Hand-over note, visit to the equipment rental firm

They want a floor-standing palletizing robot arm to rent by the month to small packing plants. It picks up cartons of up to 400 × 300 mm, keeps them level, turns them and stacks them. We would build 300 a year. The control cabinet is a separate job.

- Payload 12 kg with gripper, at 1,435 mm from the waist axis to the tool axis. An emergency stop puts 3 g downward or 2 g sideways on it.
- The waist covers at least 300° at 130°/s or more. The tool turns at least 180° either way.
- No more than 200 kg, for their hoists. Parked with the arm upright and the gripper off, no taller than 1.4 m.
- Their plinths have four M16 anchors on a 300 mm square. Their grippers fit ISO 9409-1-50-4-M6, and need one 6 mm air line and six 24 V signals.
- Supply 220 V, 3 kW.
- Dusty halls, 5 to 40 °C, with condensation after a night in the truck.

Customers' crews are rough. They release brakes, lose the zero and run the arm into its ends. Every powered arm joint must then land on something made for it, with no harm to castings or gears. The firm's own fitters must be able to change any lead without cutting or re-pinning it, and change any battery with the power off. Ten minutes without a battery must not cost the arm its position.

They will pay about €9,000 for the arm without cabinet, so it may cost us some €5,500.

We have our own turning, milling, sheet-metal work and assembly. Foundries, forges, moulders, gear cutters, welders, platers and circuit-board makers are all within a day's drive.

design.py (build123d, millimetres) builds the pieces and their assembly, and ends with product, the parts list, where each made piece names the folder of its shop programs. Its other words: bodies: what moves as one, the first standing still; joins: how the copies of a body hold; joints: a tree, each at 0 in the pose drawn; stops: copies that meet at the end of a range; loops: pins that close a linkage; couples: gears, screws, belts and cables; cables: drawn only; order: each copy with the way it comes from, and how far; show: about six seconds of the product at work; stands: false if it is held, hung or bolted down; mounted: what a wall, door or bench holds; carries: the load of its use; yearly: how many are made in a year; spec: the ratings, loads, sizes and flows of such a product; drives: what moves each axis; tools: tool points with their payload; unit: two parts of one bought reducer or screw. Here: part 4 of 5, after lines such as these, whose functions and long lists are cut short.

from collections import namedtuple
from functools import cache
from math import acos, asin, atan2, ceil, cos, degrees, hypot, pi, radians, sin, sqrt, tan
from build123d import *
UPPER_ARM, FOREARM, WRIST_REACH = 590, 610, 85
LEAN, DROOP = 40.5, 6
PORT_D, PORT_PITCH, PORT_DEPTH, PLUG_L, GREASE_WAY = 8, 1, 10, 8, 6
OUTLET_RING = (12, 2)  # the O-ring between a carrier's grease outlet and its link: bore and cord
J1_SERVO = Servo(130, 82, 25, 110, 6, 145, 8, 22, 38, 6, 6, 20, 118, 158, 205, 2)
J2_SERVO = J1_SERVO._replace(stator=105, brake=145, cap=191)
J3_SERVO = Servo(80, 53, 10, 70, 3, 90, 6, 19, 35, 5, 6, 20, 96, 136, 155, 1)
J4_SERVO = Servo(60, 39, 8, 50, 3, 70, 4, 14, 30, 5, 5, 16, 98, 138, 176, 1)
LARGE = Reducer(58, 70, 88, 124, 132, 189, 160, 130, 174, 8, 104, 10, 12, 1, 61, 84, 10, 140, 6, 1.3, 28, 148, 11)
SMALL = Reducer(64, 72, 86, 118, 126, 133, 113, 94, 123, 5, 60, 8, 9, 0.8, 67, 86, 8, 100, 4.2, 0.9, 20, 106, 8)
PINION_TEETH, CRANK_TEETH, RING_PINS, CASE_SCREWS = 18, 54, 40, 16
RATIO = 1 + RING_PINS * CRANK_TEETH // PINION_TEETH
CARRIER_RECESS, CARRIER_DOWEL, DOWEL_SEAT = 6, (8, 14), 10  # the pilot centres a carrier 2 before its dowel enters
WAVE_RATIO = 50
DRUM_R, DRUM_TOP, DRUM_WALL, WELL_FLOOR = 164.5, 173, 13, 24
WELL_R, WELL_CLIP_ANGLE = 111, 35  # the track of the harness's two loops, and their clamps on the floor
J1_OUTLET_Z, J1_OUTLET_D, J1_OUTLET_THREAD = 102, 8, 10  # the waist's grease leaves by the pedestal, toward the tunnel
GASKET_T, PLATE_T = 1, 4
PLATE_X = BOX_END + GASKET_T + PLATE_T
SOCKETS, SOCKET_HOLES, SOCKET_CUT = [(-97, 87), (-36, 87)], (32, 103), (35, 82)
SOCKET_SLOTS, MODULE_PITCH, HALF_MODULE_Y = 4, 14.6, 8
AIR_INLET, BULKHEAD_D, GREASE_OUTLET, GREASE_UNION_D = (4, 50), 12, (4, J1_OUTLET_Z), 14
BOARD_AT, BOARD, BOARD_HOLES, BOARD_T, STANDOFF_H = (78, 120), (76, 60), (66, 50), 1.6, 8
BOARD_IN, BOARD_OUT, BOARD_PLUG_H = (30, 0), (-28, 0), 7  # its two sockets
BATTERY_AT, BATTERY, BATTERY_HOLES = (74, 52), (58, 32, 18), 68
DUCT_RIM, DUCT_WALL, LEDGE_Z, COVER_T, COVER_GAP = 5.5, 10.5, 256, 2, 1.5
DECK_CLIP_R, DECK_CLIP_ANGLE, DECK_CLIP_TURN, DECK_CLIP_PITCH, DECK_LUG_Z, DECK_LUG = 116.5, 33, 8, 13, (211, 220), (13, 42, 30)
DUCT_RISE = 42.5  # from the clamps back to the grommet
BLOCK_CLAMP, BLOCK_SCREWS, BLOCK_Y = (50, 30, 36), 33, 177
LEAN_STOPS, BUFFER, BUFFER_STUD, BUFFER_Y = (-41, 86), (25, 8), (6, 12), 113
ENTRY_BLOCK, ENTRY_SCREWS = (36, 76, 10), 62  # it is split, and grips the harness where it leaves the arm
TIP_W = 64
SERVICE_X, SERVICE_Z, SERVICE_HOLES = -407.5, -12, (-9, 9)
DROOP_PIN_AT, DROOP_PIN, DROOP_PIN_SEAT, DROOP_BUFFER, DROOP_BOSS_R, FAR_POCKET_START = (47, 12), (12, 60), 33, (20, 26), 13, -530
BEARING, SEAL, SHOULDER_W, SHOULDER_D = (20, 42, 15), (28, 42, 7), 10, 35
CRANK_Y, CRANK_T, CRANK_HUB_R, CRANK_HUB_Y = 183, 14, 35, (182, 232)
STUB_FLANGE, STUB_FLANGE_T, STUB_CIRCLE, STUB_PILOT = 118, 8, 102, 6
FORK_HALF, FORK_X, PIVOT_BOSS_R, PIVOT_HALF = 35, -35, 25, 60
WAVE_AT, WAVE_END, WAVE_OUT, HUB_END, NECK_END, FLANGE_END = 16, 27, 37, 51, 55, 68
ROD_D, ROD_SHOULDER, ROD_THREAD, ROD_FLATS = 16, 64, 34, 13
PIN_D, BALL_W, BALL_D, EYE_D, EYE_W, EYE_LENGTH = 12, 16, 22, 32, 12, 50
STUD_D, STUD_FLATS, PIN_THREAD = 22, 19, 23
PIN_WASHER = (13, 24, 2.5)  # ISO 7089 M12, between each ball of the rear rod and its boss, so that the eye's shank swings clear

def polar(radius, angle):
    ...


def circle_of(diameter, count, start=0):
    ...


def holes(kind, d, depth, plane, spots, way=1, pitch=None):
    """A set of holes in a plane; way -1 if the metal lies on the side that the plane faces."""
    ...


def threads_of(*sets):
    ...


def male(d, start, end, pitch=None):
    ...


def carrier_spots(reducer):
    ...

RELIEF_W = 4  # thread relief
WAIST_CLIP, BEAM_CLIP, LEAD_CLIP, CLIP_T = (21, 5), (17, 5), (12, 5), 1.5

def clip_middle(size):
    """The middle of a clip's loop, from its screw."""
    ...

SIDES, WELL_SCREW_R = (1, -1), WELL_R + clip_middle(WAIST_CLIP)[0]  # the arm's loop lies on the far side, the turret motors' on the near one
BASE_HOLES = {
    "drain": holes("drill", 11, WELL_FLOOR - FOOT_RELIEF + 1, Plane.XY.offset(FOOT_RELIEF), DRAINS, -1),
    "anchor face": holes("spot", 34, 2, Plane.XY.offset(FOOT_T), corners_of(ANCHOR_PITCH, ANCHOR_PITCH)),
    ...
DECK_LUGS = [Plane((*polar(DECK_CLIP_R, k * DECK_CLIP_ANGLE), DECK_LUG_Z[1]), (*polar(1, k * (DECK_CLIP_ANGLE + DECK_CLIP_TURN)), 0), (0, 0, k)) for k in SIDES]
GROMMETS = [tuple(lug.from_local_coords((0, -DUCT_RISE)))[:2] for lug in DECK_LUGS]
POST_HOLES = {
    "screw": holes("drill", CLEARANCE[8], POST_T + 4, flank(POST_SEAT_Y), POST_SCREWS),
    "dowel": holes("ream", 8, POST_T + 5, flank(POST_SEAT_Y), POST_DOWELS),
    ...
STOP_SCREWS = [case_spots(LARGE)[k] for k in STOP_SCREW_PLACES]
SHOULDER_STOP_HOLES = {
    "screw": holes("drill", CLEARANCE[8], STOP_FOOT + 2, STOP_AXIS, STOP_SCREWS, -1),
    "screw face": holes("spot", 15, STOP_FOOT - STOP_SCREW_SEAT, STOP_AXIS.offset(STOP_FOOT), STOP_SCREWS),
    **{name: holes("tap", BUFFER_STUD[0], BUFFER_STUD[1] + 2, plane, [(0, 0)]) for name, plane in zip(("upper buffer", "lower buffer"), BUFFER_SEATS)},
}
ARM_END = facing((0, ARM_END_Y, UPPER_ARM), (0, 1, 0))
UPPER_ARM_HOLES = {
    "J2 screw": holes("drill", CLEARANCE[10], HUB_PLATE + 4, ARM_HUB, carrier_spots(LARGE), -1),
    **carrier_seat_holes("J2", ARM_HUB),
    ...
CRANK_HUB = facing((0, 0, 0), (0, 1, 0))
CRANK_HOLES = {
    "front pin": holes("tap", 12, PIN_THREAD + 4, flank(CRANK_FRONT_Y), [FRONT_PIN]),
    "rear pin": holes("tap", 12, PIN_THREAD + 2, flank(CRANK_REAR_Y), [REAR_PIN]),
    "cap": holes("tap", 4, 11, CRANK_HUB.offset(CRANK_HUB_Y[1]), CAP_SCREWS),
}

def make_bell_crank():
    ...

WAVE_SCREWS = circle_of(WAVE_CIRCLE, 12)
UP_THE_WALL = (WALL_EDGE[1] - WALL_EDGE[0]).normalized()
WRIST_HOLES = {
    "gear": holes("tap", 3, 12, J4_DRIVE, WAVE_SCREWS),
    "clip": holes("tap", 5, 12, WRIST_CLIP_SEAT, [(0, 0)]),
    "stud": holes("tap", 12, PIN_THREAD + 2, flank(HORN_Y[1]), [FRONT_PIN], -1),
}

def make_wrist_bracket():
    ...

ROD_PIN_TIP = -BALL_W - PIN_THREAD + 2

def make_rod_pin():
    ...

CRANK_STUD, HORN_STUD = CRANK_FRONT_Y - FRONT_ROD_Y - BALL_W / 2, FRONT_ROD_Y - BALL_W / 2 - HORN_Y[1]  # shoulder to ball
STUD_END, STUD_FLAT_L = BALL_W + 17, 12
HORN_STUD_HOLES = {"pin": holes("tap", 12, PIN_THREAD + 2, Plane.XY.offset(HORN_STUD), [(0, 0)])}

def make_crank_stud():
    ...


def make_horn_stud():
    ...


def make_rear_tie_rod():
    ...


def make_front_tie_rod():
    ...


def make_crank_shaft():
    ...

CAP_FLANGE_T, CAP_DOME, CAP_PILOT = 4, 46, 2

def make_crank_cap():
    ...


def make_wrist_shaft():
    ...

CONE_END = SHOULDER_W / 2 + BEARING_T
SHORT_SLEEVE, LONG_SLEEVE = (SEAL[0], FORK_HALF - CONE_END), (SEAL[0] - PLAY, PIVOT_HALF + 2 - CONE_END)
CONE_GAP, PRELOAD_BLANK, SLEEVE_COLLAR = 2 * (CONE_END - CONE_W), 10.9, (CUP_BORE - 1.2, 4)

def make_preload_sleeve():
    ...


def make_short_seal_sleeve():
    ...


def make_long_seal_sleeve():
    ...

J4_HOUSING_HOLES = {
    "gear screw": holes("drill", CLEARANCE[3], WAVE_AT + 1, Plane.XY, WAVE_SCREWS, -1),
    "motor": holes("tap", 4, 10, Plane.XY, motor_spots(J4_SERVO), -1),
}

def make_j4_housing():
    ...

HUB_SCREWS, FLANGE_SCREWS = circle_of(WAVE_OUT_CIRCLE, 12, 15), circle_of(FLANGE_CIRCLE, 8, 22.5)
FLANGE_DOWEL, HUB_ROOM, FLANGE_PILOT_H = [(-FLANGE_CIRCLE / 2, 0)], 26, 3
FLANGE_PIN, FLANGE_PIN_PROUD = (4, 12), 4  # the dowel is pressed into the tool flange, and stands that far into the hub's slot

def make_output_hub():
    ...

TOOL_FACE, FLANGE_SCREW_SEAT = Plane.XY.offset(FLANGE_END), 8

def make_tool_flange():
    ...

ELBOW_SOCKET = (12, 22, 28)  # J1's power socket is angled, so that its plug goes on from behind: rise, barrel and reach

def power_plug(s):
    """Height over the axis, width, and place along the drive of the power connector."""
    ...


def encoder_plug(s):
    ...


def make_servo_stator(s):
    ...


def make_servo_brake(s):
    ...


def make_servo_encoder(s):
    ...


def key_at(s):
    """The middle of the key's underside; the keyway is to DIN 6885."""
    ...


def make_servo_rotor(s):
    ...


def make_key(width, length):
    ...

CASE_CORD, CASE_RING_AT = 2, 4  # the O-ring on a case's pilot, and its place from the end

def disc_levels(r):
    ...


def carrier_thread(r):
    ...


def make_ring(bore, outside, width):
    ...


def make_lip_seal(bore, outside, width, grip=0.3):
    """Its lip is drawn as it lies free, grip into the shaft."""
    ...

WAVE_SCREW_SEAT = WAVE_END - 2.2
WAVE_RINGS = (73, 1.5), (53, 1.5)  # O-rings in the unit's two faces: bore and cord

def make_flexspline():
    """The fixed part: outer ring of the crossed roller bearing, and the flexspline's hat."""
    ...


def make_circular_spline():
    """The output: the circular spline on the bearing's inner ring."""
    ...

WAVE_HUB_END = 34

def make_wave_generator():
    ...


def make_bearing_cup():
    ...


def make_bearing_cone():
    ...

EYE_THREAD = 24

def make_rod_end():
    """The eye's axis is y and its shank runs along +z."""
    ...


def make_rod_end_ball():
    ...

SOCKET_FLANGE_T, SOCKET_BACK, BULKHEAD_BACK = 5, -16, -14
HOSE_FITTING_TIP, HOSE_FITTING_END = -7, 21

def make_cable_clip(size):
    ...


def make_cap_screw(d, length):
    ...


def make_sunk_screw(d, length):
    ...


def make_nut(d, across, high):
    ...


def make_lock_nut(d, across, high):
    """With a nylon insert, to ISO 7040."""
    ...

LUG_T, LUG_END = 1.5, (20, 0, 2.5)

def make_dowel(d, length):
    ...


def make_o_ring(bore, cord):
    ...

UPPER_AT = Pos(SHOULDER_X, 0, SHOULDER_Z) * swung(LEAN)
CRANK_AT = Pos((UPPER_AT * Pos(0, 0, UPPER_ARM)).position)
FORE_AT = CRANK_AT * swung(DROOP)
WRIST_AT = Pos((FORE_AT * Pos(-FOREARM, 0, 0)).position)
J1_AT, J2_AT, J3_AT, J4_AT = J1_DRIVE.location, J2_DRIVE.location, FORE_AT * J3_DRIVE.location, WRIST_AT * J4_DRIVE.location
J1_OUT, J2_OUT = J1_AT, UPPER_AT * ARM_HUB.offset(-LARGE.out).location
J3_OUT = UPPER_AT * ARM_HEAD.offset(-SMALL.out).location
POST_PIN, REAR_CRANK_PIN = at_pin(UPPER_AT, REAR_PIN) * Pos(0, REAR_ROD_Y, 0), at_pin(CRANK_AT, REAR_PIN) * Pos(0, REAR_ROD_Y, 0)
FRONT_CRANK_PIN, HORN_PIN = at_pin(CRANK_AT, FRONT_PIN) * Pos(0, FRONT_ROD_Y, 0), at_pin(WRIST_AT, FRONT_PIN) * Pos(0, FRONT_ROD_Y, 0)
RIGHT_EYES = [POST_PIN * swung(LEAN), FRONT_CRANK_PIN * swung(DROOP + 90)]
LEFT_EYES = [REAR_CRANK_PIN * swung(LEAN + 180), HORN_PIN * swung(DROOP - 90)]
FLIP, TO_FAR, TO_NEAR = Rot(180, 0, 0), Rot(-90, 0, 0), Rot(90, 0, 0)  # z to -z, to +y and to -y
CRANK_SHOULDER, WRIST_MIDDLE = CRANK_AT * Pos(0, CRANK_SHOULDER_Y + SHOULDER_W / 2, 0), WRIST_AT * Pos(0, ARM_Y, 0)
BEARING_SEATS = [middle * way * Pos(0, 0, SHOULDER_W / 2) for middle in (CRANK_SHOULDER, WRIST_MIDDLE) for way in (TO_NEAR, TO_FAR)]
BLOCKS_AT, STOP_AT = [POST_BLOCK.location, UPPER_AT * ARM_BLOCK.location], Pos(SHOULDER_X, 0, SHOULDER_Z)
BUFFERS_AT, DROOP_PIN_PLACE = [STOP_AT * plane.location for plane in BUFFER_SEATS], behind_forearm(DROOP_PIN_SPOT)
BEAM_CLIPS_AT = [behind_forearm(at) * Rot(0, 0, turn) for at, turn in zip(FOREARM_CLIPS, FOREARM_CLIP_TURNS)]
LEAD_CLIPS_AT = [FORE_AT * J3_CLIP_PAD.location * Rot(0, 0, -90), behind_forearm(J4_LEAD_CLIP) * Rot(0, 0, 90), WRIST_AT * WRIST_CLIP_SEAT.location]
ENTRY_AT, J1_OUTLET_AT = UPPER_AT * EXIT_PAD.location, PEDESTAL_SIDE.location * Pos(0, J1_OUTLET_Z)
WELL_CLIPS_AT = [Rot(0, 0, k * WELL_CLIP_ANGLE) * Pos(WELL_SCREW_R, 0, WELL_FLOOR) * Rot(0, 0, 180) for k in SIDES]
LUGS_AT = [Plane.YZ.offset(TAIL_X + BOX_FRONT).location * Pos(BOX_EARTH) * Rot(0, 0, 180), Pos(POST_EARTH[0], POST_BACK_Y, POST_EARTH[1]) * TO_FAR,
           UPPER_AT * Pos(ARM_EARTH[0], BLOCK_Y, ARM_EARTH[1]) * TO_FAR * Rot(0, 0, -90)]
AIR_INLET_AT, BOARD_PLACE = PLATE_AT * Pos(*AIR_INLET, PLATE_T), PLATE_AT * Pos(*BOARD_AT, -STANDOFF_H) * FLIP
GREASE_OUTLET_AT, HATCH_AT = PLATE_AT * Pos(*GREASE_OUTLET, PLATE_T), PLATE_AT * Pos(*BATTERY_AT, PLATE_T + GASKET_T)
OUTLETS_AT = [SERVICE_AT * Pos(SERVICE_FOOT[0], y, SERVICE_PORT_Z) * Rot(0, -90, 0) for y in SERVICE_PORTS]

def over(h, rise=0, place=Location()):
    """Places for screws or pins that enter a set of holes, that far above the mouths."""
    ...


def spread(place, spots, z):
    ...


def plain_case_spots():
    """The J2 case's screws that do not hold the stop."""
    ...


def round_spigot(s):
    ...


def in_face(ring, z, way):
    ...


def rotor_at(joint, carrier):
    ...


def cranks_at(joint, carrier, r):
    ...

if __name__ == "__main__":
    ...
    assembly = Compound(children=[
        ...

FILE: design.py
        *[p * make_cap_screw(6, 45) for place in BLOCKS_AT for p in spread(place, circle_of(BLOCK_SCREWS, 2), BLOCK_CLAMP[2])],  # Shoulder clamp screw
        *[p * make_cable_clip(BEAM_CLIP) for p in BEAM_CLIPS_AT],  # Forearm clip
        *[p * make_cable_clip(LEAD_CLIP) for p in LEAD_CLIPS_AT],  # Lead clip
        *[p * Pos(0, 0, CLIP_T) * make_cap_screw(5, 10) for p in BEAM_CLIPS_AT + LEAD_CLIPS_AT],  # Clip screw
        # pivots of crank and wrist
        UPPER_AT * ARM_END.location * make_crank_shaft(),  # Crank shaft-1
        *[p * make_sunk_screw(6, 20) for p in over(UPPER_ARM_HOLES["crank shaft"], STUB_FLANGE_T, UPPER_AT)],  # Crank shaft screw
        CRANK_AT * make_bell_crank(),  # Bell crank-1
        *[p * make_bearing_cup() for p in BEARING_SEATS],  # Bearing cup
        *[p * make_bearing_cone() for p in BEARING_SEATS],  # Bearing cone
        *[p * TO_FAR * Pos(0, 0, -CONE_GAP / 2) * make_preload_sleeve() for p in (CRANK_SHOULDER, WRIST_MIDDLE)],  # Preload sleeve
        CRANK_AT * Pos(0, CRANK_HUB_Y[0] + SEAL[2], 0) * TO_NEAR * make_lip_seal(*SEAL),  # Pivot seal-1
        *[WRIST_MIDDLE * way * Pos(0, 0, TIP_W / 2 - SEAL[2]) * make_lip_seal(*SEAL) for way in (TO_NEAR, TO_FAR)],  # Pivot seal
        *[p * make_ring(17, 30, 3) for p in (CRANK_SHOULDER * TO_FAR * Pos(0, 0, CONE_END), WRIST_MIDDLE * TO_FAR * Pos(0, 0, CONE_END + LONG_SLEEVE[1]))],  # Pivot washer
        *[p * make_lock_nut(16, 24, 14.8) for p in (CRANK_SHOULDER * TO_FAR * Pos(0, 0, CONE_END + 3), WRIST_MIDDLE * TO_FAR * Pos(0, 0, CONE_END + LONG_SLEEVE[1] + 3))],  # Pivot nut
        CRANK_AT * CRANK_HUB.offset(CRANK_HUB_Y[1]).location * make_crank_cap(),  # Crank cap-1
        *[p * make_cap_screw(4, 12) for p in over(CRANK_HOLES["cap"], CAP_FLANGE_T, CRANK_AT)],  # Cap screw
        WRIST_MIDDLE * TO_FAR * Pos(0, 0, -PIVOT_HALF) * make_wrist_shaft(),  # Wrist shaft-1
        WRIST_MIDDLE * TO_NEAR * Pos(0, 0, CONE_END) * make_short_seal_sleeve(),  # Short seal sleeve-1
        WRIST_MIDDLE * TO_FAR * Pos(0, 0, CONE_END) * make_long_seal_sleeve(),  # Long seal sleeve-1
        # wrist
        WRIST_AT * make_wrist_bracket(),  # Wrist bracket-1
        J4_AT * make_j4_housing(),  # J4 housing-1
        J4_AT * make_flexspline(),  # Flexspline-1
        J4_AT * make_circular_spline(),  # Circular spline-1
        J4_AT * make_wave_generator(),  # Wave generator-1
        *[p * make_cap_screw(3, 35) for p in spread(J4_AT, WAVE_SCREWS, WAVE_SCREW_SEAT)],  # Wave gear screw
        J4_AT * make_servo_stator(J4_SERVO),  # J4 motor-1
        J4_AT * make_servo_brake(J4_SERVO),  # J4 brake-1
        J4_AT * make_servo_encoder(J4_SERVO),  # J4 encoder-1
        J4_AT * make_servo_rotor(J4_SERVO),  # J4 rotor-1
        J4_AT * key_at(J4_SERVO) * make_key(J4_SERVO.key, J4_SERVO.key_l),  # J4 key-1
        J4_AT * Pos(0, 0, WAVE_HUB_END) * make_cap_screw(5, 16),  # Wave generator screw-1
        *[p * make_cap_screw(4, 16) for p in over(J4_HOUSING_HOLES["motor"], J4_SERVO.flange, J4_AT)],  # J4 motor screw
        J4_AT * round_spigot(J4_SERVO) * make_o_ring(J4_SERVO.spigot, J4_SERVO.cord),  # J4 motor O-ring-1
        J4_AT * in_face(WAVE_RINGS[0], WAVE_AT, 1) * make_o_ring(*WAVE_RINGS[0]),  # J4 housing O-ring-1
        J4_AT * in_face(WAVE_RINGS[1], WAVE_OUT, -1) * make_o_ring(*WAVE_RINGS[1]),  # Hub O-ring-1
        J4_AT * make_output_hub(),  # Output hub-1
        *[p * make_cap_screw(3, 20) for p in spread(J4_AT, HUB_SCREWS, HUB_END)],  # Hub screw
        J4_AT * make_tool_flange(),  # Tool flange-1
        *[p * make_cap_screw(4, 16) for p in spread(J4_AT, FLANGE_SCREWS, FLANGE_END - FLANGE_SCREW_SEAT)],  # Flange screw
        *[p * make_dowel(*FLANGE_PIN) for p in spread(J4_AT, FLANGE_DOWEL, HUB_END - FLANGE_PIN_PROUD)],  # Flange dowel
        # the two parallelograms
        RIGHT_EYES[0] * Pos(0, 0, UPPER_ARM / 2) * make_rear_tie_rod(),  # Rear tie rod-1
        RIGHT_EYES[1] * Pos(0, 0, FOREARM / 2) * make_front_tie_rod(),  # Front tie rod-1

        *[p * make_rod_end() for p in RIGHT_EYES],  # Right rod end
        *[p * make_rod_end_ball() for p in RIGHT_EYES],  # Right rod end ball
        *[p * Pos(0, 0, EYE_LENGTH) * make_nut(12, 18, 6) for p in RIGHT_EYES],  # Right lock nut
        *[p * make_rod_end() for p in LEFT_EYES],  # Left rod end
        *[p * make_rod_end_ball() for p in LEFT_EYES],  # Left rod end ball
        *[p * Pos(0, 0, EYE_LENGTH) * make_nut(12, 18, 6) for p in LEFT_EYES],  # Left lock nut
        *[p * Pos(0, 0, BALL_W / 2) * make_rod_pin() for p in (POST_PIN * TO_FAR, REAR_CRANK_PIN * TO_NEAR, HORN_PIN * TO_FAR)],  # Rod pin
        *[p * Pos(0, 0, BALL_W / 2) * make_ring(*PIN_WASHER) for p in (REAR_CRANK_PIN * TO_FAR, POST_PIN * TO_NEAR)],  # Pin washer
        FRONT_CRANK_PIN * TO_NEAR * Pos(0, 0, -BALL_W / 2 - CRANK_STUD) * make_crank_stud(),  # Crank stud-1
        HORN_PIN * TO_FAR * Pos(0, 0, -BALL_W / 2 - HORN_STUD) * make_horn_stud(),  # Horn stud-1
        FRONT_CRANK_PIN * TO_NEAR * Pos(0, 0, BALL_W / 2) * make_lock_nut(12, 18, 10.8),  # Stud nut-1
    ])


# ================================================================ the product
YELLOW, BLACK = "#e4e22e paint", "#2b2c2e paint"
STEEL, BLACK_STEEL, RUBBER = "steel", "blackened steel", "black rubber"


def made(folder, material, finish, threads=()):
    return {"folder": folder, "material": material, "finish": finish, **({"threads": list(threads)} if threads else {})}


def bought(name, finish, grams, material="steel", threads=()):
    return {"bought": name, "finish": finish, "material": material, "grams": grams, **({"threads": list(threads)} if threads else {})}


def standard(name, finish=BLACK_STEEL):
    return {"bought": name, "finish": finish}


def some(name, first, last=None):
    """Copies first to last of a piece; with one number, that many."""
    return [f"{name}-{k}" for k in (range(first, last + 1) if last else range(1, first + 1))]


def one(*names):
    return [f"{name}-1" for name in names]


def servo_pieces(joint, s, rating, brake, grams):
    name = f"AC servo motor {s.frame} frame 220 V {rating}, shaft {s.shaft} x {s.shaft_l}, with 24 V spring brake {brake} Nm, 17-bit absolute encoder and shaft seal"
    tip = threads_of(holes("tap", s.tip_screw, 17, Plane.XY.offset(s.shaft_l), [(0, 0)]))
    return {f"{joint} motor": bought(name, BLACK, grams * 0.55), f"{joint} brake": bought(name, BLACK, grams * 0.19),
            f"{joint} encoder": bought(name, BLACK, grams * 0.04, "aluminium"), f"{joint} rotor": bought(name, STEEL, grams * 0.22, threads=tip)}


def reducer_pieces(size, r, kind, grams):
    name = f"cycloidal reducer {kind}, ratio {RATIO}, with main bearings, output seal and a grease hole in the carrier, without input gear"
    taps = threads_of(holes("tap", r.out_screw, carrier_thread(r), Plane.XY.offset(r.out), carrier_spots(r)))
    return {f"{size} reducer case": bought(name, YELLOW, grams * 0.31), f"{size} reducer carrier": bought(name, STEEL, grams * 0.36, threads=taps),
            f"{size} reducer crank": bought(name, STEEL, grams * 0.03), f"{size} cycloid disc": bought(name, STEEL, grams * 0.08),
            f"{size} main bearing": bought(name, STEEL, grams * 0.038), f"{size} reducer seal": bought(name, RUBBER, grams * 0.004, "rubber NBR")}


def rod_end_pieces(hand, name):
    thread = threads_of(holes("tap", 12, EYE_THREAD, Plane.XY.offset(EYE_LENGTH), [(0, 0)]))
    return {f"{hand} rod end": bought(name, YELLOW, 85, threads=thread), f"{hand} rod end ball": bought(name, YELLOW, 22)}


def rod_threads(pins):
    half = pins / 2 - ROD_SHOULDER
    return [male(12, k * (half + ROD_THREAD), k * (half + RELIEF_W)) for k in (-1, 1)]


STUD_THREAD, BULKHEAD_THREAD = male(12, 2 - PIN_THREAD, -RELIEF_W), male(12, BULKHEAD_BACK, 0, 1)
WAVE_UNIT = f"strain wave reducer size 20, ratio {WAVE_RATIO}, hat type with crossed roller bearing and seal"
TAPER_BEARING = "taper roller bearing 32004, 20 x 42 x 15"
# The A356 castings are solution treated and aged (T6), and the 42CrMo4 bar comes quenched and tempered; no step says so
# Bought pieces given as yellow are sprayed on the finished arm, on their outer faces only
# Screws are grade 12.9. Screws, pins and studs are set in thread locker (the earth screws on bare metal, without), the grease plugs
# and the hose fitting in thread sealant, and the crank cap, duct cover and connector box on liquid gasket. The battery board is lacquered.
PIECES = {
    "Base": made("base", "cast iron", YELLOW, threads_of(*BASE_HOLES.values())),
    "Stop pin": made("stop_pin", "alloy steel 42CrMo4", YELLOW),
    "Bending pin": made("bending_pin", "mild steel S235", "zinc steel"),
    "Loop shelf": made("loop_shelf", "acetal (POM)", "black plastic"),
    "Connector box": made("connector_box", "aluminium A356", YELLOW),
    "Connector plate": made("connector_plate", "mild steel S235", YELLOW),
    "Plate gasket": made("plate_gasket", "rubber NBR", RUBBER),
    "Battery hatch": made("battery_hatch", "mild steel S235", YELLOW),
    "Hatch gasket": made("hatch_gasket", "rubber NBR", RUBBER),
    "Battery board": made("battery_board", "FR4", "green plastic"),
    "Turret": made("turret", "ductile iron", YELLOW),
    "Duct cover": made("duct_cover", "steel DC01", YELLOW),
    "Rod post": made("rod_post", "ductile iron", YELLOW, threads_of(POST_HOLES["pin"])),
    "Shoulder stop": made("shoulder_stop", "ductile iron", YELLOW, threads_of(*SHOULDER_STOP_HOLES.values())),
    "Upper arm": made("upper_arm", "ductile iron", YELLOW),
    "Forearm": made("forearm", "aluminium A356", YELLOW),
    "Bell crank": made("bell_crank", "ductile iron", YELLOW, threads_of(*CRANK_HOLES.values())),
    "Wrist bracket": made("wrist_bracket", "aluminium A356", YELLOW, threads_of(*WRIST_HOLES.values())),
    "Large input gear": made("large_input_gear", "case-hardening steel 16MnCr5", STEEL),
    "Small input gear": made("small_input_gear", "case-hardening steel 16MnCr5", STEEL),
    "Crank shaft": made("crank_shaft", "alloy steel 42CrMo4", YELLOW),
    "Crank cap": made("crank_cap", "aluminium 6061-T6", YELLOW),
    "Wrist shaft": made("wrist_shaft", "alloy steel 42CrMo4", YELLOW),
    "Preload sleeve": made("preload_sleeve", "steel C45", STEEL),
    "Short seal sleeve": made("short_seal_sleeve", "steel C45", STEEL),
    "Long seal sleeve": made("long_seal_sleeve", "steel C45", STEEL),
    "J4 housing": made("j4_housing", "aluminium 6061-T6", YELLOW),
    "Output hub": made("output_hub", "steel C45", YELLOW),
    "Tool flange": made("tool_flange", "steel C45", YELLOW),
    "Rear tie rod": made("rear_tie_rod", "steel C45", YELLOW, rod_threads(UPPER_ARM)),
    "Front tie rod": made("front_tie_rod", "steel C45", YELLOW, rod_threads(FOREARM)),
    "Rod pin": made("rod_pin", "alloy steel 42CrMo4", YELLOW, [male(12, ROD_PIN_TIP, 1 - BALL_W - RELIEF_W)]),
    "Crank stud": made("crank_stud", "alloy steel 42CrMo4", YELLOW, [STUD_THREAD, male(12, CRANK_STUD + STUD_END, CRANK_STUD + BALL_W)]),
    "Horn stud": made("horn_stud", "alloy steel 42CrMo4", YELLOW, [STUD_THREAD, *threads_of(*HORN_STUD_HOLES.values())]),
    "Service bracket": made("service_bracket", "steel DC01", YELLOW),
    **servo_pieces("J1", J1_SERVO, "2 kW 9.5 Nm 9.5 A", 12, 9800),
    **servo_pieces("J2", J2_SERVO, "1.5 kW 7.2 Nm 7.5 A", 12, 8600),
    **servo_pieces("J3", J3_SERVO, "750 W 2.4 Nm 4.5 A", 3.2, 3400),
    **servo_pieces("J4", J4_SERVO, "400 W 1.27 Nm 2.8 A", 1.5, 1900),
    **reducer_pieces("Large", LARGE, "RV-80N class, 784 Nm", 9300),
    **reducer_pieces("Small", SMALL, "RV-25N class, 245 Nm", 3800),
    "Flexspline": bought(WAVE_UNIT, YELLOW, 300),
    "Circular spline": bought(WAVE_UNIT, YELLOW, 280, threads=threads_of(holes("tap", 3, 9, Plane.XY.offset(WAVE_OUT), HUB_SCREWS))),
    "Wave generator": bought(WAVE_UNIT, STEEL, 130),
    **rod_end_pieces("Right", "female rod end SI12, M12 right-hand, maintenance-free"),
    **rod_end_pieces("Left", "female rod end SIL12, M12 left-hand, maintenance-free"),
    "Bearing cup": bought(f"cup of {TAPER_BEARING}", STEEL, 35),
    "Bearing cone": bought(f"cone of {TAPER_BEARING}", STEEL, 62),
    "Pivot seal": bought("radial shaft seal 28 x 42 x 7 NBR", RUBBER, 8, "rubber NBR"),
    "Gear key": bought("parallel key DIN 6885 A 6 x 6 x 20", STEEL, 5),
    "J4 key": bought("parallel key DIN 6885 A 5 x 5 x 16", STEEL, 3),
    "Power socket": bought("heavy-duty connector 16B bulkhead housing with earth, hinged frame and a clip-out module for each lead: two of 690 V 40 A, two of 500 V 16 A, keyed",
                           "#3a3b3d paint", 260, "aluminium"),
    "Signal socket": bought("heavy-duty connector 16B bulkhead housing with hinged frame and clip-out modules 250 V 10 A: four half modules of 6 poles, one of 12 poles and a blank, keyed",
                            "#3a3b3d paint", 260, "aluminium"),
    "Air inlet": bought("push-in bulkhead union M12 x 1 for 6 mm hose", "nickel", 16, "brass", [BULKHEAD_THREAD]),
    "Air outlet": bought("push-in bulkhead union M12 x 1 for 6 mm hose", "nickel", 16, "brass", [BULKHEAD_THREAD]),
    "Grease outlet": bought("push-in bulkhead union M14 x 1 for 8 mm hose, with blanking plug", "nickel", 22, "brass", [male(GREASE_UNION_D, BULKHEAD_BACK, 0, 1)]),
    "Hose fitting": bought("straight push-in fitting M10 x 1 taper for 8 mm hose", "nickel", 13, "brass", [male(J1_OUTLET_THREAD, HOSE_FITTING_TIP, 2, PORT_PITCH)]),
    **{name: bought("taper pipe plug DIN 906 M8 x 1", finish, 2.5, threads=[male(PORT_D, -PLUG_L, 0, PORT_PITCH)])
       for name, finish in (("Grease plug", BLACK_STEEL), ("Forearm grease plug", YELLOW))},
    "Tool socket": bought("panel socket M12, 8 poles, 30 V 2 A, A-coded", "nickel", 16, "brass", [BULKHEAD_THREAD]),
    "Battery pack": bought("encoder backup battery box, 2 x ER14505 primary cells 3.6 V, with fuse and plug", "black plastic", 55, "ABS"),
    "Shoulder buffer": bought("stop buffer 25 x 8, polyurethane 90 Shore A on a steel plate with stud M6 x 12", RUBBER, 12, "polyurethane rubber", [male(BUFFER_STUD[0], -BUFFER_STUD[1], 0)]),
    "Droop buffer": bought("polyurethane spring tube 20 x 12, 90 Shore A, cut to length", RUBBER, 6, "polyurethane rubber"),
    "Shelf spacer": bought("spacer sleeve 12 x 5.3 x 15", "zinc steel", 11),
    "Keeper washer": bought("large washer ISO 7093 M5", "zinc steel", 1.5),
    "Shoulder cable clamp": bought("two-part block cable clamp DIN 3015-1 group 3, 21 mm, with cover plate", "black plastic", 60, "PP"),
    "Forearm clip": bought("rubber-lined P-clip cable clamp 17 mm, M5", "zinc steel", 10),
    "Lead clip": bought("rubber-lined P-clip cable clamp 12 mm, M5", "zinc steel", 8),
    "Duct grommet": bought("split cable grommet for a 46 mm hole and an 18 mm bundle", RUBBER, 16, "rubber NBR"),
    "Entry block": bought("split cable gland plate with strain relief insert for six 6 mm cables", YELLOW, 50, "aluminium"),
    "Harness clamp": bought("rubber-lined P-clip cable clamp 21 mm, M5", "zinc steel", 12),
    "Large case O-ring": standard(f"ORING {LARGE.pilot - 2 * CASE_CORD}x{CASE_CORD}", RUBBER),
    "Small case O-ring": standard(f"ORING {SMALL.pilot - 2 * CASE_CORD}x{CASE_CORD}", RUBBER),
    "Large motor O-ring": standard(f"ORING {J1_SERVO.spigot}x{J1_SERVO.cord}", RUBBER),
    "Small motor O-ring": standard(f"ORING {J3_SERVO.spigot}x{J3_SERVO.cord}", RUBBER),
    "J4 motor O-ring": standard(f"ORING {J4_SERVO.spigot}x{J4_SERVO.cord}", RUBBER),
    **{name: standard(f"ORING {bore}x{cord}", RUBBER) for name, (bore, cord) in zip(("J4 housing O-ring", "Hub O-ring"), WAVE_RINGS)},
    "Outlet O-ring": standard(f"ORING {OUTLET_RING[0]}x{OUTLET_RING[1]}", RUBBER),
    "Earth lug": bought("crimp ring terminal M6 for 2.5 mm2, with toothed washer", "tin", 3, "copper"),
    "Pin washer": standard("ISO7089 M12", YELLOW),
    "Standoff": standard(f"STANDOFF M3x{PLATE_T + STANDOFF_H}", "zinc steel"),
    "Carrier dowel": standard(f"ISO2338 {CARRIER_DOWEL[0]}x{CARRIER_DOWEL[1]}", STEEL),
    "Post dowel": standard("ISO2338 8x20", STEEL),
    "Droop pin": bought(f"hardened dowel pin ISO 8734 A, {DROOP_PIN[0]} m6 x {DROOP_PIN[1]}", STEEL, 53),
    "Flange dowel": standard(f"ISO2338 {FLANGE_PIN[0]}x{FLANGE_PIN[1]}", STEEL),
    "Pivot washer": standard("ISO7089 M16", "zinc steel"),
    "Pivot nut": standard("ISO7040 M16", "zinc steel"),
    "Right lock nut": standard("ISO4035 M12", YELLOW),
    "Left lock nut": bought("thin nut DIN 439 M12 left-hand", YELLOW, 8, threads=threads_of(holes("tap", 12, 6, Plane.XY.offset(6), [(0, 0)]))),
    "Bulkhead nut": standard("ISO4035 M12x1", "nickel"),
    "Grease outlet nut": standard("ISO4035 M14x1", "nickel"),
    "Stud nut": standard("ISO7040 M12", YELLOW),
    "Plate screw": standard("ISO10642 M4x12", "zinc steel"),
    "Shelf screw": standard("ISO10642 M5x35"),
    "Crank shaft screw": standard("ISO10642 M6x20"),
    "Hub screw": standard("ISO4762 M3x20", YELLOW),
    "Wave gear screw": standard("ISO4762 M3x35", YELLOW),
    "Entry block screw": standard("ISO4762 M5x20", YELLOW),
    **{name: standard(f"ISO4762 {size}") for name, size in {
        "Box screw": "M6x20", "Socket screw": "M4x10", "Board screw": "M3x8", "Battery screw": "M3x6", "Large case screw": "M8x35",
        "Large carrier screw": "M10x40", "Large gear screw": "M6x45", "Large motor screw": "M8x40", "Post screw": "M8x25",
        "Small case screw": "M5x25", "Small carrier screw": "M8x35", "Small gear screw": "M5x55", "Small motor screw": "M6x20",
        "Bracket screw": "M5x10", "Clip screw": "M5x10", "Harness clamp screw": "M5x10", "Cap screw": "M4x12", "Wave generator screw": "M5x16",
        "Earth screw": "M6x20", "Bonding screw": "M6x12", "J4 motor screw": "M4x16", "Flange screw": "M4x16",
        "Hatch screw": "M4x10", "Cover screw": "M5x10", "Keeper screw": "M5x10", "Shoulder stop screw": "M8x45", "Shoulder clamp screw": "M6x45"}.items()},
}

# Each cycloidal drive: its size, which copy of that size it has, its measures, its carrier's place, and the links of case and carrier
Drive = namedtuple("Drive", "joint size n reducer carrier case_link carrier_link")
DRIVES = [Drive("J1", "Large", 1, LARGE, J1_OUT, "turret", "base"), Drive("J2", "Large", 2, LARGE, J2_OUT, "turret", "upper arm"),
          Drive("J3", "Small", 1, SMALL, J3_OUT, "forearm", "upper arm")]
J1, J2, J3 = DRIVES


def of(d, name, count=1):
    """The copies of a piece that belong to one drive."""
    return some(f"{d.size} {name}", (d.n - 1) * count + 1, d.n * count)


def servo_case(joint):
    return one(f"{joint} motor", f"{joint} brake", f"{joint} encoder")


def reducer_unit(d):
    return of(d, "reducer case") + of(d, "reducer carrier") + of(d, "reducer crank", 3) + of(d, "cycloid disc", 2) + of(d, "main bearing", 2) + of(d, "reducer seal")


def case_screws(d):
    return of(d, "case screw", CASE_SCREWS)[:len(plain_case_spots()) if d is J2 else None]


def case_side(d):
    return (of(d, "reducer case") + of(d, "main bearing", 2) + of(d, "reducer seal") + of(d, "case O-ring") + case_screws(d)
            + servo_case(d.joint) + of(d, "motor O-ring") + of(d, "motor screw", 4))


def carrier_side(d):
    return of(d, "reducer carrier") + of(d, "carrier screw", d.reducer.out_count) + [f"Carrier dowel-{d.joint[1]}", f"Outlet O-ring-{d.joint[1]}"]


def hinge(name, on, moves, place, axis, **more):
    return {"name": name, "type": "hinge", "on": on, "moves": moves, "at": list(place.position), "axis": list(axis), **more}


def way_of(place):
    return list(place.z_axis.direction)


def gear_train(d):
    """Bodies, joints and couples inside one drive: the rotor turns three cranks, whose eccentrics swing two discs round the ring pins."""
    j, axis, cranks, discs = d.joint, way_of(d.carrier), of(d, "reducer crank", 3), of(d, "cycloid disc", 2)
    places = cranks_at(j, d.carrier, d.reducer)
    bodies = {f"{j} rotor": [f"{j} rotor-1", f"Gear key-{j[1]}", *of(d, "input gear"), *of(d, "gear screw")],
              **{f"{j} crank {k + 1}": [copy] for k, copy in enumerate(cranks)}, **{f"{j} disc {k + 1}": [copy] for k, copy in enumerate(discs)}}
    joints = [hinge(f"{j} rotor", d.case_link, f"{j} rotor", d.carrier, axis),
              *[hinge(f"{j} crank {k + 1}", d.carrier_link, f"{j} crank {k + 1}", p * Pos(0, 0, d.reducer.discs_at), axis) for k, p in enumerate(places)],
              *[hinge(f"{j} disc {k + 1}", f"{j} crank 1", f"{j} disc {k + 1}", places[0] * Pos(way * d.reducer.throw, 0, z), axis)
                for k, (way, z) in enumerate(zip((1, -1), disc_levels(d.reducer)))]]
    turns = {"J1": -RING_PINS, "J2": RING_PINS, "J3": -RING_PINS}[j]  # of a crank for one of the joint
    mate = of(d, "reducer carrier" if j == "J2" else "reducer case")[0]
    couples = [*[{"follows": f"{j} crank {k + 1}", "drive": j, "ratio": turns, "between": [copy, mate], "unit": True} for k, copy in enumerate(cranks)],
               *[{"follows": f"{j} disc {k + 1}", "drive": f"{j} crank 1", "ratio": -1, "between": [copy, cranks[0]], "unit": True} for k, copy in enumerate(discs)],
               {"follows": f"{j} rotor", "drive": f"{j} crank 1", "ratio": -RATIO / RING_PINS, "between": [of(d, "input gear")[0], cranks[0]]}]
    return bodies, joints, couples


TRAINS = [gear_train(d) for d in DRIVES]
UP, DOWN, NEAR, FAR, FRONT, REAR = [0, 0, 1], [0, 0, -1], [0, -1, 0], [0, 1, 0], [-1, 0, 0], [1, 0, 0]
ELBOW = 90 + LEAN - DROOP
PEAK = {"J1": 1960, "J2": 1960, "J3": 612, "J4": 73}  # Nm that the reducers bear when speeding up


# ---------------------------------------------------------------- harness
Station = namedtuple("Station", "body at way")
FRAMES = {"base": Location(), "turret": Location(), "upper arm": UPPER_AT, "forearm": FORE_AT, "wrist": WRIST_AT}
EARTH, BUNDLE_BEND, LINE_BEND, EARTH_BEND = "green plastic", 31, 26, 14  # radii where nothing moves: of a bundle, a single line, and a 4 mm lead


def station(body, place, point, way):
    """A point of a cable way on a link, given in the frame of a place and returned in the assembly's, with the way that it runs."""
    return Station(body, (place * Pos(point)).position, (Rot(*place.orientation) * Pos(Vector(way).normalized())).position)


def on(body, *points):
    return [station(body, FRAMES[body], *point) for point in points]


def led(way, end, radius, leads, *corners):
    """A way led on to the station end: straight for the first lead, past corners in its link's frame, straight for the second lead; with bends of that radius."""
    (body, start, heading), found = way[-1], list(way)
    points = [start, start + heading * leads[0], *[(FRAMES[body] * Pos(c)).position for c in corners], *[end.at - end.way * leads[1]] * (leads[1] > 0), end.at]
    for a, corner, b in zip(points, points[1:], points[2:]):
        before, after = (corner - a).normalized(), (b - corner).normalized()
        angle, inward = radians(before.get_angle(after)), (after - before * before.dot(after)).normalized()
        steps = ceil(angle / 0.5)
        for turn in (angle * k / steps for k in range(steps + 1)):
            at = corner + (before * (sin(turn) - tan(angle / 2)) + inward * (1 - cos(turn))) * radius
            found += [Station(body, at, before * cos(turn) + inward * sin(turn))] * (min((at - s.at).length for s in (found[-1], end)) > 3)
    return found + [end]


def laid(way, at, side):
    """One line of a bundle that does not twist. at: its place at the way's last station, along side and across it"""
    side, line = Vector(side), []
    for here, later in zip(way[::-1], way[-1:] + way[:0:-1]):
        side -= (later.way + here.way) * side.dot(here.way) / (1 + later.way.dot(here.way))
        line.append(here._replace(at=here.at + side * at[0] + here.way.cross(side) * at[1]))
    return line[::-1]


def through_clip(body, place, size, way):
    """Both ends of a clip's loop."""
    x, _, z = clip_middle(size)
    return [station(body, place, (x, k * way, z), (0, way, 0)) for k in (-7, 7)]


# At the waist the harness lies in two loops, one to each side, that roll half as far as the waist turns: six lines for the arm, and four for the
# turret's motors, each in a wrap-round sleeve of 21 that is clamped at both ends. They bend at 68. The lower legs lie on the floor; the upper
# ones run between the turret's hub and its guide wall, and over the shelf, and are nowhere free for more than a quarter turn.
WELL_LOW, WELL_HIGH, WELL_TURN = WELL_FLOOR + clip_middle(WAIST_CLIP)[2], DECK_LUG_Z[1] + CLIP_T - clip_middle(WAIST_CLIP)[2], 127


def waist_loop(n):
    k, radius = SIDES[n], (WELL_HIGH - WELL_LOW) / 2

    def in_well(body, angle, turn):
        """At that angle round the waist, and that far round the loop's bend."""
        (x, y), (ahead, climb) = polar(1, k * angle), polar(1, turn)
        return Station(body, Vector(WELL_R * x, WELL_R * y, WELL_LOW + radius * (1 - ahead)), Vector(-k * y * ahead, k * x * ahead, climb))

    bend = [in_well("base" if turn < 135 else "turret", WELL_TURN + degrees(radius * sin(radians(turn)) / WELL_R), turn) for turn in range(0, 181, 15)]
    clamps = [station("turret", DECK_LUGS[n].location, (0, y, k * (WELL_HIGH - DECK_LUG_Z[1])), NEAR) for y in (DECK_CLIP_PITCH, -DECK_CLIP_PITCH)]
    return [*through_clip("base", WELL_CLIPS_AT[n], WAIST_CLIP, -k), *[in_well("base", a, 0) for a in (68, 98)], *bend, *[in_well("turret", a, 180) for a in (102, 78)], *clamps]


def through_waist(n, gather, lead, *corners):
    """From where a bundle gathers in the box, through a slack bend in the tunnel and its loop, up through its grommet."""
    way = led(on("base", (gather, FAR)), WAIST_LOOPS[n][0], BUNDLE_BEND, (BUNDLE_BEND + 1, lead), *corners) + WAIST_LOOPS[n][1:]
    return led(way, *on("turret", ((*GROMMETS[n], LEDGE_Z + 6), UP)), DUCT_RISE - DECK_CLIP_PITCH, (DUCT_RISE - DECK_CLIP_PITCH, 0))


# The lines' slack lets the connector plate be drawn back by 130; its earth lead has the most, and comes taut last.
WAIST_LOOPS = [waist_loop(n) for n in range(2)]
TO_ARM = through_waist(0, (250, 46, 58), 36, (180, 78, 46), (180, -15, 42), (116, -15, 38))
TO_MOTORS = through_waist(1, (234, 24, 84), 26, (168, 56, 84), (168, -42, 78))
# Shoulder, elbow and wrist each have a bow of their own, gripped on both sides of the joint. The first two are in wrap-round sleeves,
# and bend at no less than 85 and 55 over their whole range.
IN_BLOCKS = [[station(body, place, (0, k * BLOCK_CLAMP[1] / 2, BLOCK_CLAMP[2] / 2), FAR) for k in (-1, 1)] for body, place in zip(("turret", "upper arm"), BLOCKS_AT)]
AT_THE_SHOULDER = [*IN_BLOCKS[0], *on("turret", ((-161, BLOCK_Y + BLOCK_CLAMP[2] / 2, 386), (-0.87, 0, 0.49))), *IN_BLOCKS[1]]
ARM_EXIT = station("upper arm", ENTRY_AT, (0, 0, ENTRY_BLOCK[2] + 1), UP)
UP_THE_ARM = led(led(TO_ARM, AT_THE_SHOULDER[0], 45, (85, 50)) + AT_THE_SHOULDER[1:], ARM_EXIT, BUNDLE_BEND, (50, 92), (-3, 195, 290), (-3, 149, 336), (-26, 149, 385))
OVER_THE_ELBOW = [*on("upper arm", ((110, 146, 499), (0.94, -0.16, 0.3)), ((178, 105, 574), (0.08, -0.48, 0.88))), *on("forearm", ((56, 55, 133), (-0.96, -0.25, -0.08))),
                  *[s for place, way in zip(BEAM_CLIPS_AT, SIDES) for s in through_clip("forearm", place, BEAM_CLIP, way)]]
TO_J3 = [*on("upper arm", ((160, 112, 478), (0.4, -0.85, 0.3))), *through_clip("forearm", LEAD_CLIPS_AT[0], LEAD_CLIP, -1)]
TO_J4 = [*on("forearm", ((SERVICE_X - 8, 43, 20), FRONT)), *through_clip("forearm", LEAD_CLIPS_AT[1], LEAD_CLIP, 1),
         *on("wrist", ((14, 116, 7), (-0.8, 0.4, 0.4))), *through_clip("wrist", LEAD_CLIPS_AT[2], LEAD_CLIP, 1)]


def from_socket(n, side, slot):
    """The back of the module in a socket's slot, counted from below; a half module lies to one side. The frame's earth screw follows the last slot."""
    y, z = SOCKETS[n][0] + side * HALF_MODULE_Y, SOCKETS[n][1] + MODULE_PITCH * (slot - (SOCKET_SLOTS + 1) / 2)
    return on("base", ((PLATE_X + SOCKET_BACK, y, z), FRONT))


def joined(start, line, radius):
    return led(start, line[0], radius, (start[0].at.X - line[0].at.X, 0)) + line[1:]


def to_turret(start, at, end, leads, *corners):
    return led(joined(start, laid(TO_MOTORS, at, REAR), LINE_BEND), end, LINE_BEND + 4, leads, *corners)


def to_elbow(start, angle):
    """The arm's six lines lie in a ring."""
    return joined(start, laid(UP_THE_ARM, polar(6, angle), FAR), 20)


def to_j3(start, angle, at, end, lead):
    return led(to_elbow(start, angle) + laid(TO_J3, (at, 0), FORE_AT.z_axis.direction), end, LINE_BEND, (lead, 25))


def to_forearm(start, angle, at, *rest):
    return to_elbow(start, angle) + laid(OVER_THE_ELBOW, at, FAR) + list(rest)


def to_j4(start, angle, at, *rest):
    return to_forearm(start, angle, at) + laid(TO_J4, (at[0], 0), UP_THE_WALL) + list(rest)


def power_end(body, drive, s, shift, way):
    """The place where a lead enters a motor's power plug, shifted from the middle of the plug's top."""
    return station(body, drive, Vector(power_plug(s)[0], 0, power_plug(s)[2]) + Vector(shift), way)


def encoder_end(body, drive, s, shift, way):
    return station(body, drive, Vector(encoder_plug(s)[0], 0, encoder_plug(s)[2]) + Vector(shift), way)


def on_board(x, y, way):
    return station("base", BOARD_PLACE, (x, y, BOARD_T + BOARD_PLUG_H), way)

# Rails, all from the control cabinet but the last. The cabinet holds the four drives, the brake outputs and the two-channel stop circuit,
# which takes the drives' torque off and drops the brakes.
#   Motor power: three phases at 220 V from each drive; J1 9.5 A (28 A peak) and J2 7.5 A (22 A) on 1.5 mm2, J3 4.5 A (13 A) and J4 2.8 A (8 A) on 0.75 mm2, thin-wall ETFE cores
#     In the power socket J1 and J2 take the 40 A modules and J3 and J4 the 16 A ones, each with its brake.
#   Brakes: 24 V from each drive's brake output, 0.9 A for J1 and J2, 0.5 A for J3, 0.3 A for J4, a pair in the power cable
#   Encoders: 5 V 0.15 A and the serial pair from each drive, in the encoder cables
#     In the signal socket each takes a half module, with its screen; the tool's cable takes the 12 poles, and the blank holds the battery's lead.
#   Tool: 24 V 2 A and six signals from the cabinet's input and output board, and one 6 mm air line at 6 bar
#   Encoder backup: 3.6 V from the battery pack through the battery board, 0.1 mA to each encoder, plugged to its cable behind the signal socket
#     A 0.22 F capacitor for each keeps it above 2.7 V for 25 minutes, so the pack is changed with the cabinet switched off.
#   Earth: the power socket's earth pole takes its housing and the plate, a core in each power cable earths that motor and the link that it is
#     bolted to, and two 2.5 mm2 leads with screws of their own earth the box with the base, and the upper arm
#   The cabinet's breaker, each drive's current limit and a 2 A fuse on the tool rail protect these; the battery has its own fuse.
# Power cables start at the power socket; encoder and tool cables start at the signal socket. Each is a finished, tested lead, with its plug at one end
# and its socket module at the other. Sleeves, clamps, grommets and the entry block open, and every opening on the way passes plug and module.
CABLES = [{"d": d, "finish": finish, "through": [[s.body, list(s.at), list(s.way)] for s in way]} for d, finish, way in (
    # J1 power and brake, J1 encoder
    (8, RUBBER, to_turret(from_socket(0, 0, 3), (0, -4.1), power_end("turret", J1_AT, J1_SERVO, (ELBOW_SOCKET[0], -ELBOW_SOCKET[2], 0), FAR), (30, 40))),
    (6, RUBBER, to_turret(from_socket(1, 1, 3), (5.8, 0), encoder_end("turret", J1_AT, J1_SERVO, (12, 0, 2), FRONT), (88, 38), (60, -117, 410))),
    # J2 power and brake, J2 encoder
    (8, RUBBER, to_turret(from_socket(0, 0, 2), (0, 4.1), power_end("turret", J2_AT, J2_SERVO, (19, 0, 0), FRONT), (75, 30), (70, -140, 400))),
    (6, RUBBER, to_turret(from_socket(1, -1, 1), (-5.8, 0), encoder_end("turret", J2_AT, J2_SERVO, (12, 0, 2), FRONT), (45, 45), (75, -130, 375))),
    # J3 power and brake, J3 encoder
    (6, RUBBER, to_j3(from_socket(0, 0, 4), 300, 3, power_end("forearm", J3_AT, J3_SERVO, (0, 0, 0), FRONT), 70)),
    (6, RUBBER, to_j3(from_socket(1, 1, 1), 240, -3, encoder_end("forearm", J3_AT, J3_SERVO, (0, 0, 0), FRONT), 145)),
    # J4 power and brake, J4 encoder
    (6, RUBBER, to_j4(from_socket(0, 0, 1), 180, (-3, -3), power_end("wrist", J4_AT, J4_SERVO, (-4, -13, -3), FAR))),
    (6, RUBBER, led(to_j4(from_socket(1, -1, 3), 0, (3, -3)), encoder_end("wrist", J4_AT, J4_SERVO, (-2.5, -4, 10), DOWN), 20, (18, 14))),
    # tool signals and air
    (6, RUBBER, to_forearm(from_socket(1, 0, 2), 60, (3, 3), station("forearm", OUTLETS_AT[1], (0, 0, BULKHEAD_BACK), UP))),
    (6, "blue plastic", to_forearm([station("base", AIR_INLET_AT, (0, 0, BULKHEAD_BACK), DOWN)], 120, (-3, 3), station("forearm", OUTLETS_AT[0], (0, 0, BULKHEAD_BACK), UP))),
    # the sleeves of waist, shoulder and elbow
    *[(clip[0], RUBBER, way) for clip, way in (*[(WAIST_CLIP, loop) for loop in WAIST_LOOPS], (WAIST_CLIP, AT_THE_SHOULDER), (BEAM_CLIP, OVER_THE_ELBOW))],
    # the waist's grease hose
    (8, "clear", led([station("base", J1_OUTLET_AT, (0, 0, HOSE_FITTING_END), UP)], station("base", GREASE_OUTLET_AT, (0, 0, BULKHEAD_BACK), UP), LINE_BEND, (30, 85),
                     (130, 92, J1_OUTLET_Z), (197, 92, J1_OUTLET_Z))),
    # earth: power socket to box and base; turret to upper arm, in the middle of the shoulder's bundle
    (4, EARTH, led([station("base", LUGS_AT[0], LUG_END, REAR)], from_socket(0, 0, SOCKET_SLOTS + 1)[0]._replace(way=Vector(REAR)), EARTH_BEND, (112, 28), (252, -132, 146), (252, 8, 146), (252, 8, 117))),
    (4, EARTH, led(led([station("turret", LUGS_AT[1], LUG_END, REAR)], AT_THE_SHOULDER[0], EARTH_BEND, (24, 30)) + AT_THE_SHOULDER[1:],
                   station("upper arm", LUGS_AT[2], LUG_END, FRONT), EARTH_BEND, (36, 26))),
    # battery pack to board, board to signal socket
    (3, "red plastic", [station("base", HATCH_AT, (20, 0, -BATTERY[2]), DOWN), *on("base", ((236, BATTERY_AT[0] + 26, 86), UP)), on_board(*BOARD_IN, DOWN)]),
    (4, "grey plastic", led([on_board(*BOARD_OUT, UP)], from_socket(1, 0, SOCKET_SLOTS)[0]._replace(way=Vector(REAR)), EARTH_BEND, (15, 20))),
)]


def put(copies, way, travel):
    return {"put": copies, "from": list(way), "travel": travel}


def back_of(way):
    return [-v for v in way]


def motor_group(d):
    way = way_of(d.carrier)
    key_way = list(rotor_at(d.joint, d.carrier).x_axis.direction)
    return {"group": f"{d.joint} servo", "steps": [{"put": servo_case(d.joint) + one(f"{d.joint} rotor")}, put(of(d, "motor O-ring"), way, 60), put([f"Gear key-{d.joint[1]}"], key_way, 10),
                                                    put(of(d, "input gear"), way, 50), put(of(d, "gear screw"), way, 65)]}


def reducer_group(d):
    return {"group": f"{d.joint} reducer", "steps": [{"put": reducer_unit(d)}, put(of(d, "case O-ring"), back_of(way_of(d.carrier)), 10),
                                                      put([f"Carrier dowel-{d.joint[1]}"], way_of(d.carrier), 15)]}


def rod_group(name, n):
    way = way_of(RIGHT_EYES[n - 1])
    return {"group": name, "steps": [{"put": one(name)}, put([f"Right lock nut-{n}"], back_of(way), 40), put([f"Left lock nut-{n}"], way, 40),
                                     put([f"Right rod end-{n}", f"Right rod end ball-{n}"], back_of(way), 30), put([f"Left rod end-{n}", f"Left rod end ball-{n}"], way, 30)]}


def cups(n):
    """Both cups of a pivot are pressed in first, so that its cones can be gauged; sleeve and cones pass them."""
    return [put([f"Bearing cup-{2 * n - 1}"], NEAR, 35), put([f"Bearing cup-{2 * n}"], FAR, 35), put([f"Bearing cone-{2 * n - 1}"], NEAR, 35)]


# The harness is laid through each clamp as that goes on; cables and the gauging of the pivots have no steps
# The J4 motor's screws take a 200 mm hexagon driver, down the scallops of its frame.
ORDER = [
    reducer_group(J1),
    {"group": "base", "steps": [{"put": one("Base")}, put(one("Stop pin"), UP, 70), put(one("Hose fitting"), REAR, 150), put(one("Outlet O-ring"), UP, 70),
                                put(some("Harness clamp", 2), UP, 180), put(some("Harness clamp screw", 2), UP, 180),
                                put(some("Shelf spacer", 2), UP, 10), put(one("Loop shelf"), UP, 10), put(some("Shelf screw", 2), UP, 40)]},
    # The waist is built upside down, on the turret in a cradle, so that every part and screw goes in from above; then it is turned over.
    {"group": "waist", "steps": [{"put": one("Turret")}, put(["@J1 reducer"], DOWN, 30), put(case_screws(J1), DOWN, 45),
                                 put(["@base"], DOWN, 90), put(of(J1, "carrier screw", LARGE.out_count), DOWN, 150)]},
    # The bending pin and the loops' upper clamps go in through the duct, as they do in service.
    {"put": ["@waist"]}, put(one("Grease plug"), UP, 100), put(one("Bending pin"), UP, 145), put(one("Keeper washer"), UP, 100), put(one("Keeper screw"), UP, 110),
    *[{"put": some("Harness clamp", 3 + 2 * n, 4 + 2 * n), "path": [list(lug.y_dir * -DECK_CLIP_PITCH), [0, 0, 75]]} for n, lug in enumerate(DECK_LUGS)],
    put(some("Harness clamp screw", 3, 6), UP, 60),
    {"group": "duct cover", "steps": [{"put": one("Duct cover")}, put(some("Duct grommet", 2), UP, 10)]}, put(["@duct cover"], UP, 20), put(some("Cover screw", 4), UP, 25),
    motor_group(J1), {"put": ["@J1 servo"], "path": [[0, 0, 20], [10, 0, 0], [0, 0, 90], [240, 0, 0]]}, put(of(J1, "motor screw", 4), UP, 220),
    reducer_group(J2), put(["@J2 reducer"], FAR, 40), put(case_screws(J2), FAR, 50), put(["Grease plug-2"], NEAR, 70),
    {"group": "shoulder stop", "steps": [{"put": one("Shoulder stop")}, *[put([f"Shoulder buffer-{n}"], way_of(place), 15) for n, place in enumerate(BUFFERS_AT, 1)]]},
    put(["@shoulder stop"], FAR, 50), put(some("Shoulder stop screw", len(STOP_SCREWS)), FAR, 90),
    motor_group(J2), put(["@J2 servo"], NEAR, 140), put(of(J2, "motor screw", 4), NEAR, 210),
    put(some("Post dowel", 2), FAR, 20), put(one("Rod post"), FAR, 45), put(some("Post screw", 4), FAR, 40),
    {"group": "upper arm", "steps": [
        {"put": one("Upper arm")}, put(some("Outlet O-ring", 2, 3), NEAR, 15), put(["Grease plug-3"], FAR, 45), put(["Grease plug-4"], way_of(ENTRY_AT), 20),
        put(one("Entry block"), way_of(ENTRY_AT), 20), put(some("Entry block screw", 2), way_of(ENTRY_AT), 30)]},
    put(["@upper arm"], FAR, 110), put(of(J2, "carrier screw", LARGE.out_count), FAR, 80),
    put(some("Earth lug", 2, 3), FAR, 40), put(some("Bonding screw", 2), FAR, 50), put(some("Shoulder cable clamp", 2), FAR, 20), put(some("Shoulder clamp screw", 4), FAR, 50),
    reducer_group(J3), motor_group(J3),
    {"group": "service bracket", "steps": [{"put": one("Service bracket")}, put(one("Air outlet", "Tool socket"), way_of(OUTLETS_AT[0]), 20),
                                           put(some("Bulkhead nut", 2, 3), back_of(way_of(OUTLETS_AT[0])), 30)]},
    {"group": "forearm", "steps": [
        {"put": one("Forearm")}, put(["@J3 reducer"], FAR, 30), put(case_screws(J3), FAR, 40), put(some("Forearm grease plug", 2), NEAR, 30),
        put(["@J3 servo"], NEAR, 100), put(of(J3, "motor screw", 4), NEAR, 170),
        put(one("Droop pin"), FAR, 40), put(one("Droop buffer"), FAR, 30),
        *cups(2), put(["Preload sleeve-2"], FAR, 45), put(["Bearing cone-4"], FAR, 35), put(["Pivot seal-2"], NEAR, 15), put(["Pivot seal-3"], FAR, 15),
        put(one("Short seal sleeve"), NEAR, 20), put(["@service bracket"], FAR, 20), put(some("Bracket screw", 2), FAR, 45),
        put([*some("Forearm clip", 2), "Lead clip-2"], FAR, 20), put([*some("Clip screw", 2), "Clip screw-4"], FAR, 40),
        put(one("Lead clip"), way_of(LEAD_CLIPS_AT[0]), 20), put(["Clip screw-3"], way_of(LEAD_CLIPS_AT[0]), 30)]},
    put(["@forearm"], NEAR, 40), put(of(J3, "carrier screw", SMALL.out_count), FAR, 110),
    put(one("Crank shaft"), FAR, 20), put(some("Crank shaft screw", 6), FAR, 30),
    {"group": "crank", "steps": [{"put": one("Bell crank")}, *cups(1), put(one("Pivot seal"), NEAR, 15), put(one("Crank stud"), NEAR, 30)]},
    put(["@crank"], FAR, 160), put(one("Preload sleeve"), FAR, 55), put(["Bearing cone-2"], FAR, 45), put(one("Pivot washer"), FAR, 30), put(one("Pivot nut"), FAR, 30),
    put(one("Crank cap"), FAR, 30), put(some("Cap screw", 4), FAR, 40),
    {"group": "J4 servo", "steps": [{"put": servo_case("J4") + one("J4 rotor")}, put(one("J4 motor O-ring"), DOWN, 40), put(one("J4 key"), REAR, 10)]},
    {"group": "J4 gear", "steps": [{"put": one("Flexspline", "Circular spline", "Wave generator")}, put(one("J4 housing O-ring"), UP, 15), put(one("Hub O-ring"), DOWN, 10)]},
    # The flange's dowel is pressed in on the bench, so that no force goes through the gear's bearing.
    {"group": "tool flange", "steps": [{"put": one("Tool flange")}, put(one("Flange dowel"), UP, 15)]},
    {"group": "wrist", "steps": [
        {"put": one("Wrist bracket")}, put(one("J4 housing"), DOWN, 25), put(["@J4 gear"], DOWN, 20),
        put(some("Wave gear screw", len(WAVE_SCREWS)), DOWN, 45), put(["@J4 servo"], UP, 180), put(some("J4 motor screw", 4), UP, 200), put(one("Wave generator screw"), DOWN, 25),
        put(one("Output hub"), DOWN, 15), put(some("Hub screw", len(HUB_SCREWS)), DOWN, 25), put(["@tool flange"], DOWN, 15),
        put(some("Flange screw", len(FLANGE_SCREWS)), DOWN, 30), put(one("Horn stud"), FAR, 30),
        put(["Lead clip-3"], way_of(LEAD_CLIPS_AT[2]), 20), put(["Clip screw-5"], way_of(LEAD_CLIPS_AT[2]), 30)]},
    # The fork goes on with 1.5 of play to each side, and is then drawn up to the short sleeve.
    {"put": ["@wrist"], "path": [[0, -1.5, 0], [-90, 0, 0]]}, put(one("Wrist shaft"), NEAR, 155), put(one("Long seal sleeve"), FAR, 75), put(["Pivot washer-2"], FAR, 30), put(["Pivot nut-2"], FAR, 30),
    rod_group("Rear tie rod", 1), put(["@Rear tie rod"], UPPER_AT.x_axis.direction, 60), put(["Pin washer-2"], REAR, 40), put(one("Rod pin"), FAR, 45),
    put(one("Pin washer"), REAR, 40), put(["Rod pin-2"], NEAR, 45),
    rod_group("Front tie rod", 2), {**put(["@Front tie rod"], NEAR, 40), "turn": {"at": list(FRONT_CRANK_PIN.position), "axis": FAR, "angle": 15}},
    put(one("Stud nut"), NEAR, 25), put(["Rod pin-3"], FAR, 45),
    put(one("Connector box"), REAR, 30), put(some("Box screw", 4), REAR, 100), put(one("Earth lug"), REAR, 80), put(one("Earth screw"), REAR, 100),
    put(one("Plate gasket"), REAR, 10),
    {"group": "connector panel", "steps": [
        {"put": one("Connector plate")}, put(some("Standoff", 4), REAR, 20), put(one("Power socket", "Signal socket"), REAR, 25), put(some("Socket screw", 8), REAR, 35),
        put(one("Air inlet"), REAR, 20), put(one("Bulkhead nut"), FRONT, 20), put(one("Grease outlet"), REAR, 20), put(one("Grease outlet nut"), FRONT, 20),
        put(one("Battery board"), FRONT, 10), put(some("Board screw", 4), FRONT, 15)]},
    put(["@connector panel"], REAR, 120), put(some("Plate screw", 6), REAR, 20),
    {"group": "hatch", "steps": [{"put": one("Battery hatch")}, put(one("Battery pack"), FRONT, 10), put(some("Battery screw", 2), FRONT, 25), put(one("Hatch gasket"), FRONT, 25)]},
    put(["@hatch"], REAR, 30), put(some("Hatch screw", 4), REAR, 20),
]

product = {
    "name": "Four-axis palletizing robot, 12 kg, 1435 mm",
    "yearly": 300,
    "pieces": PIECES,
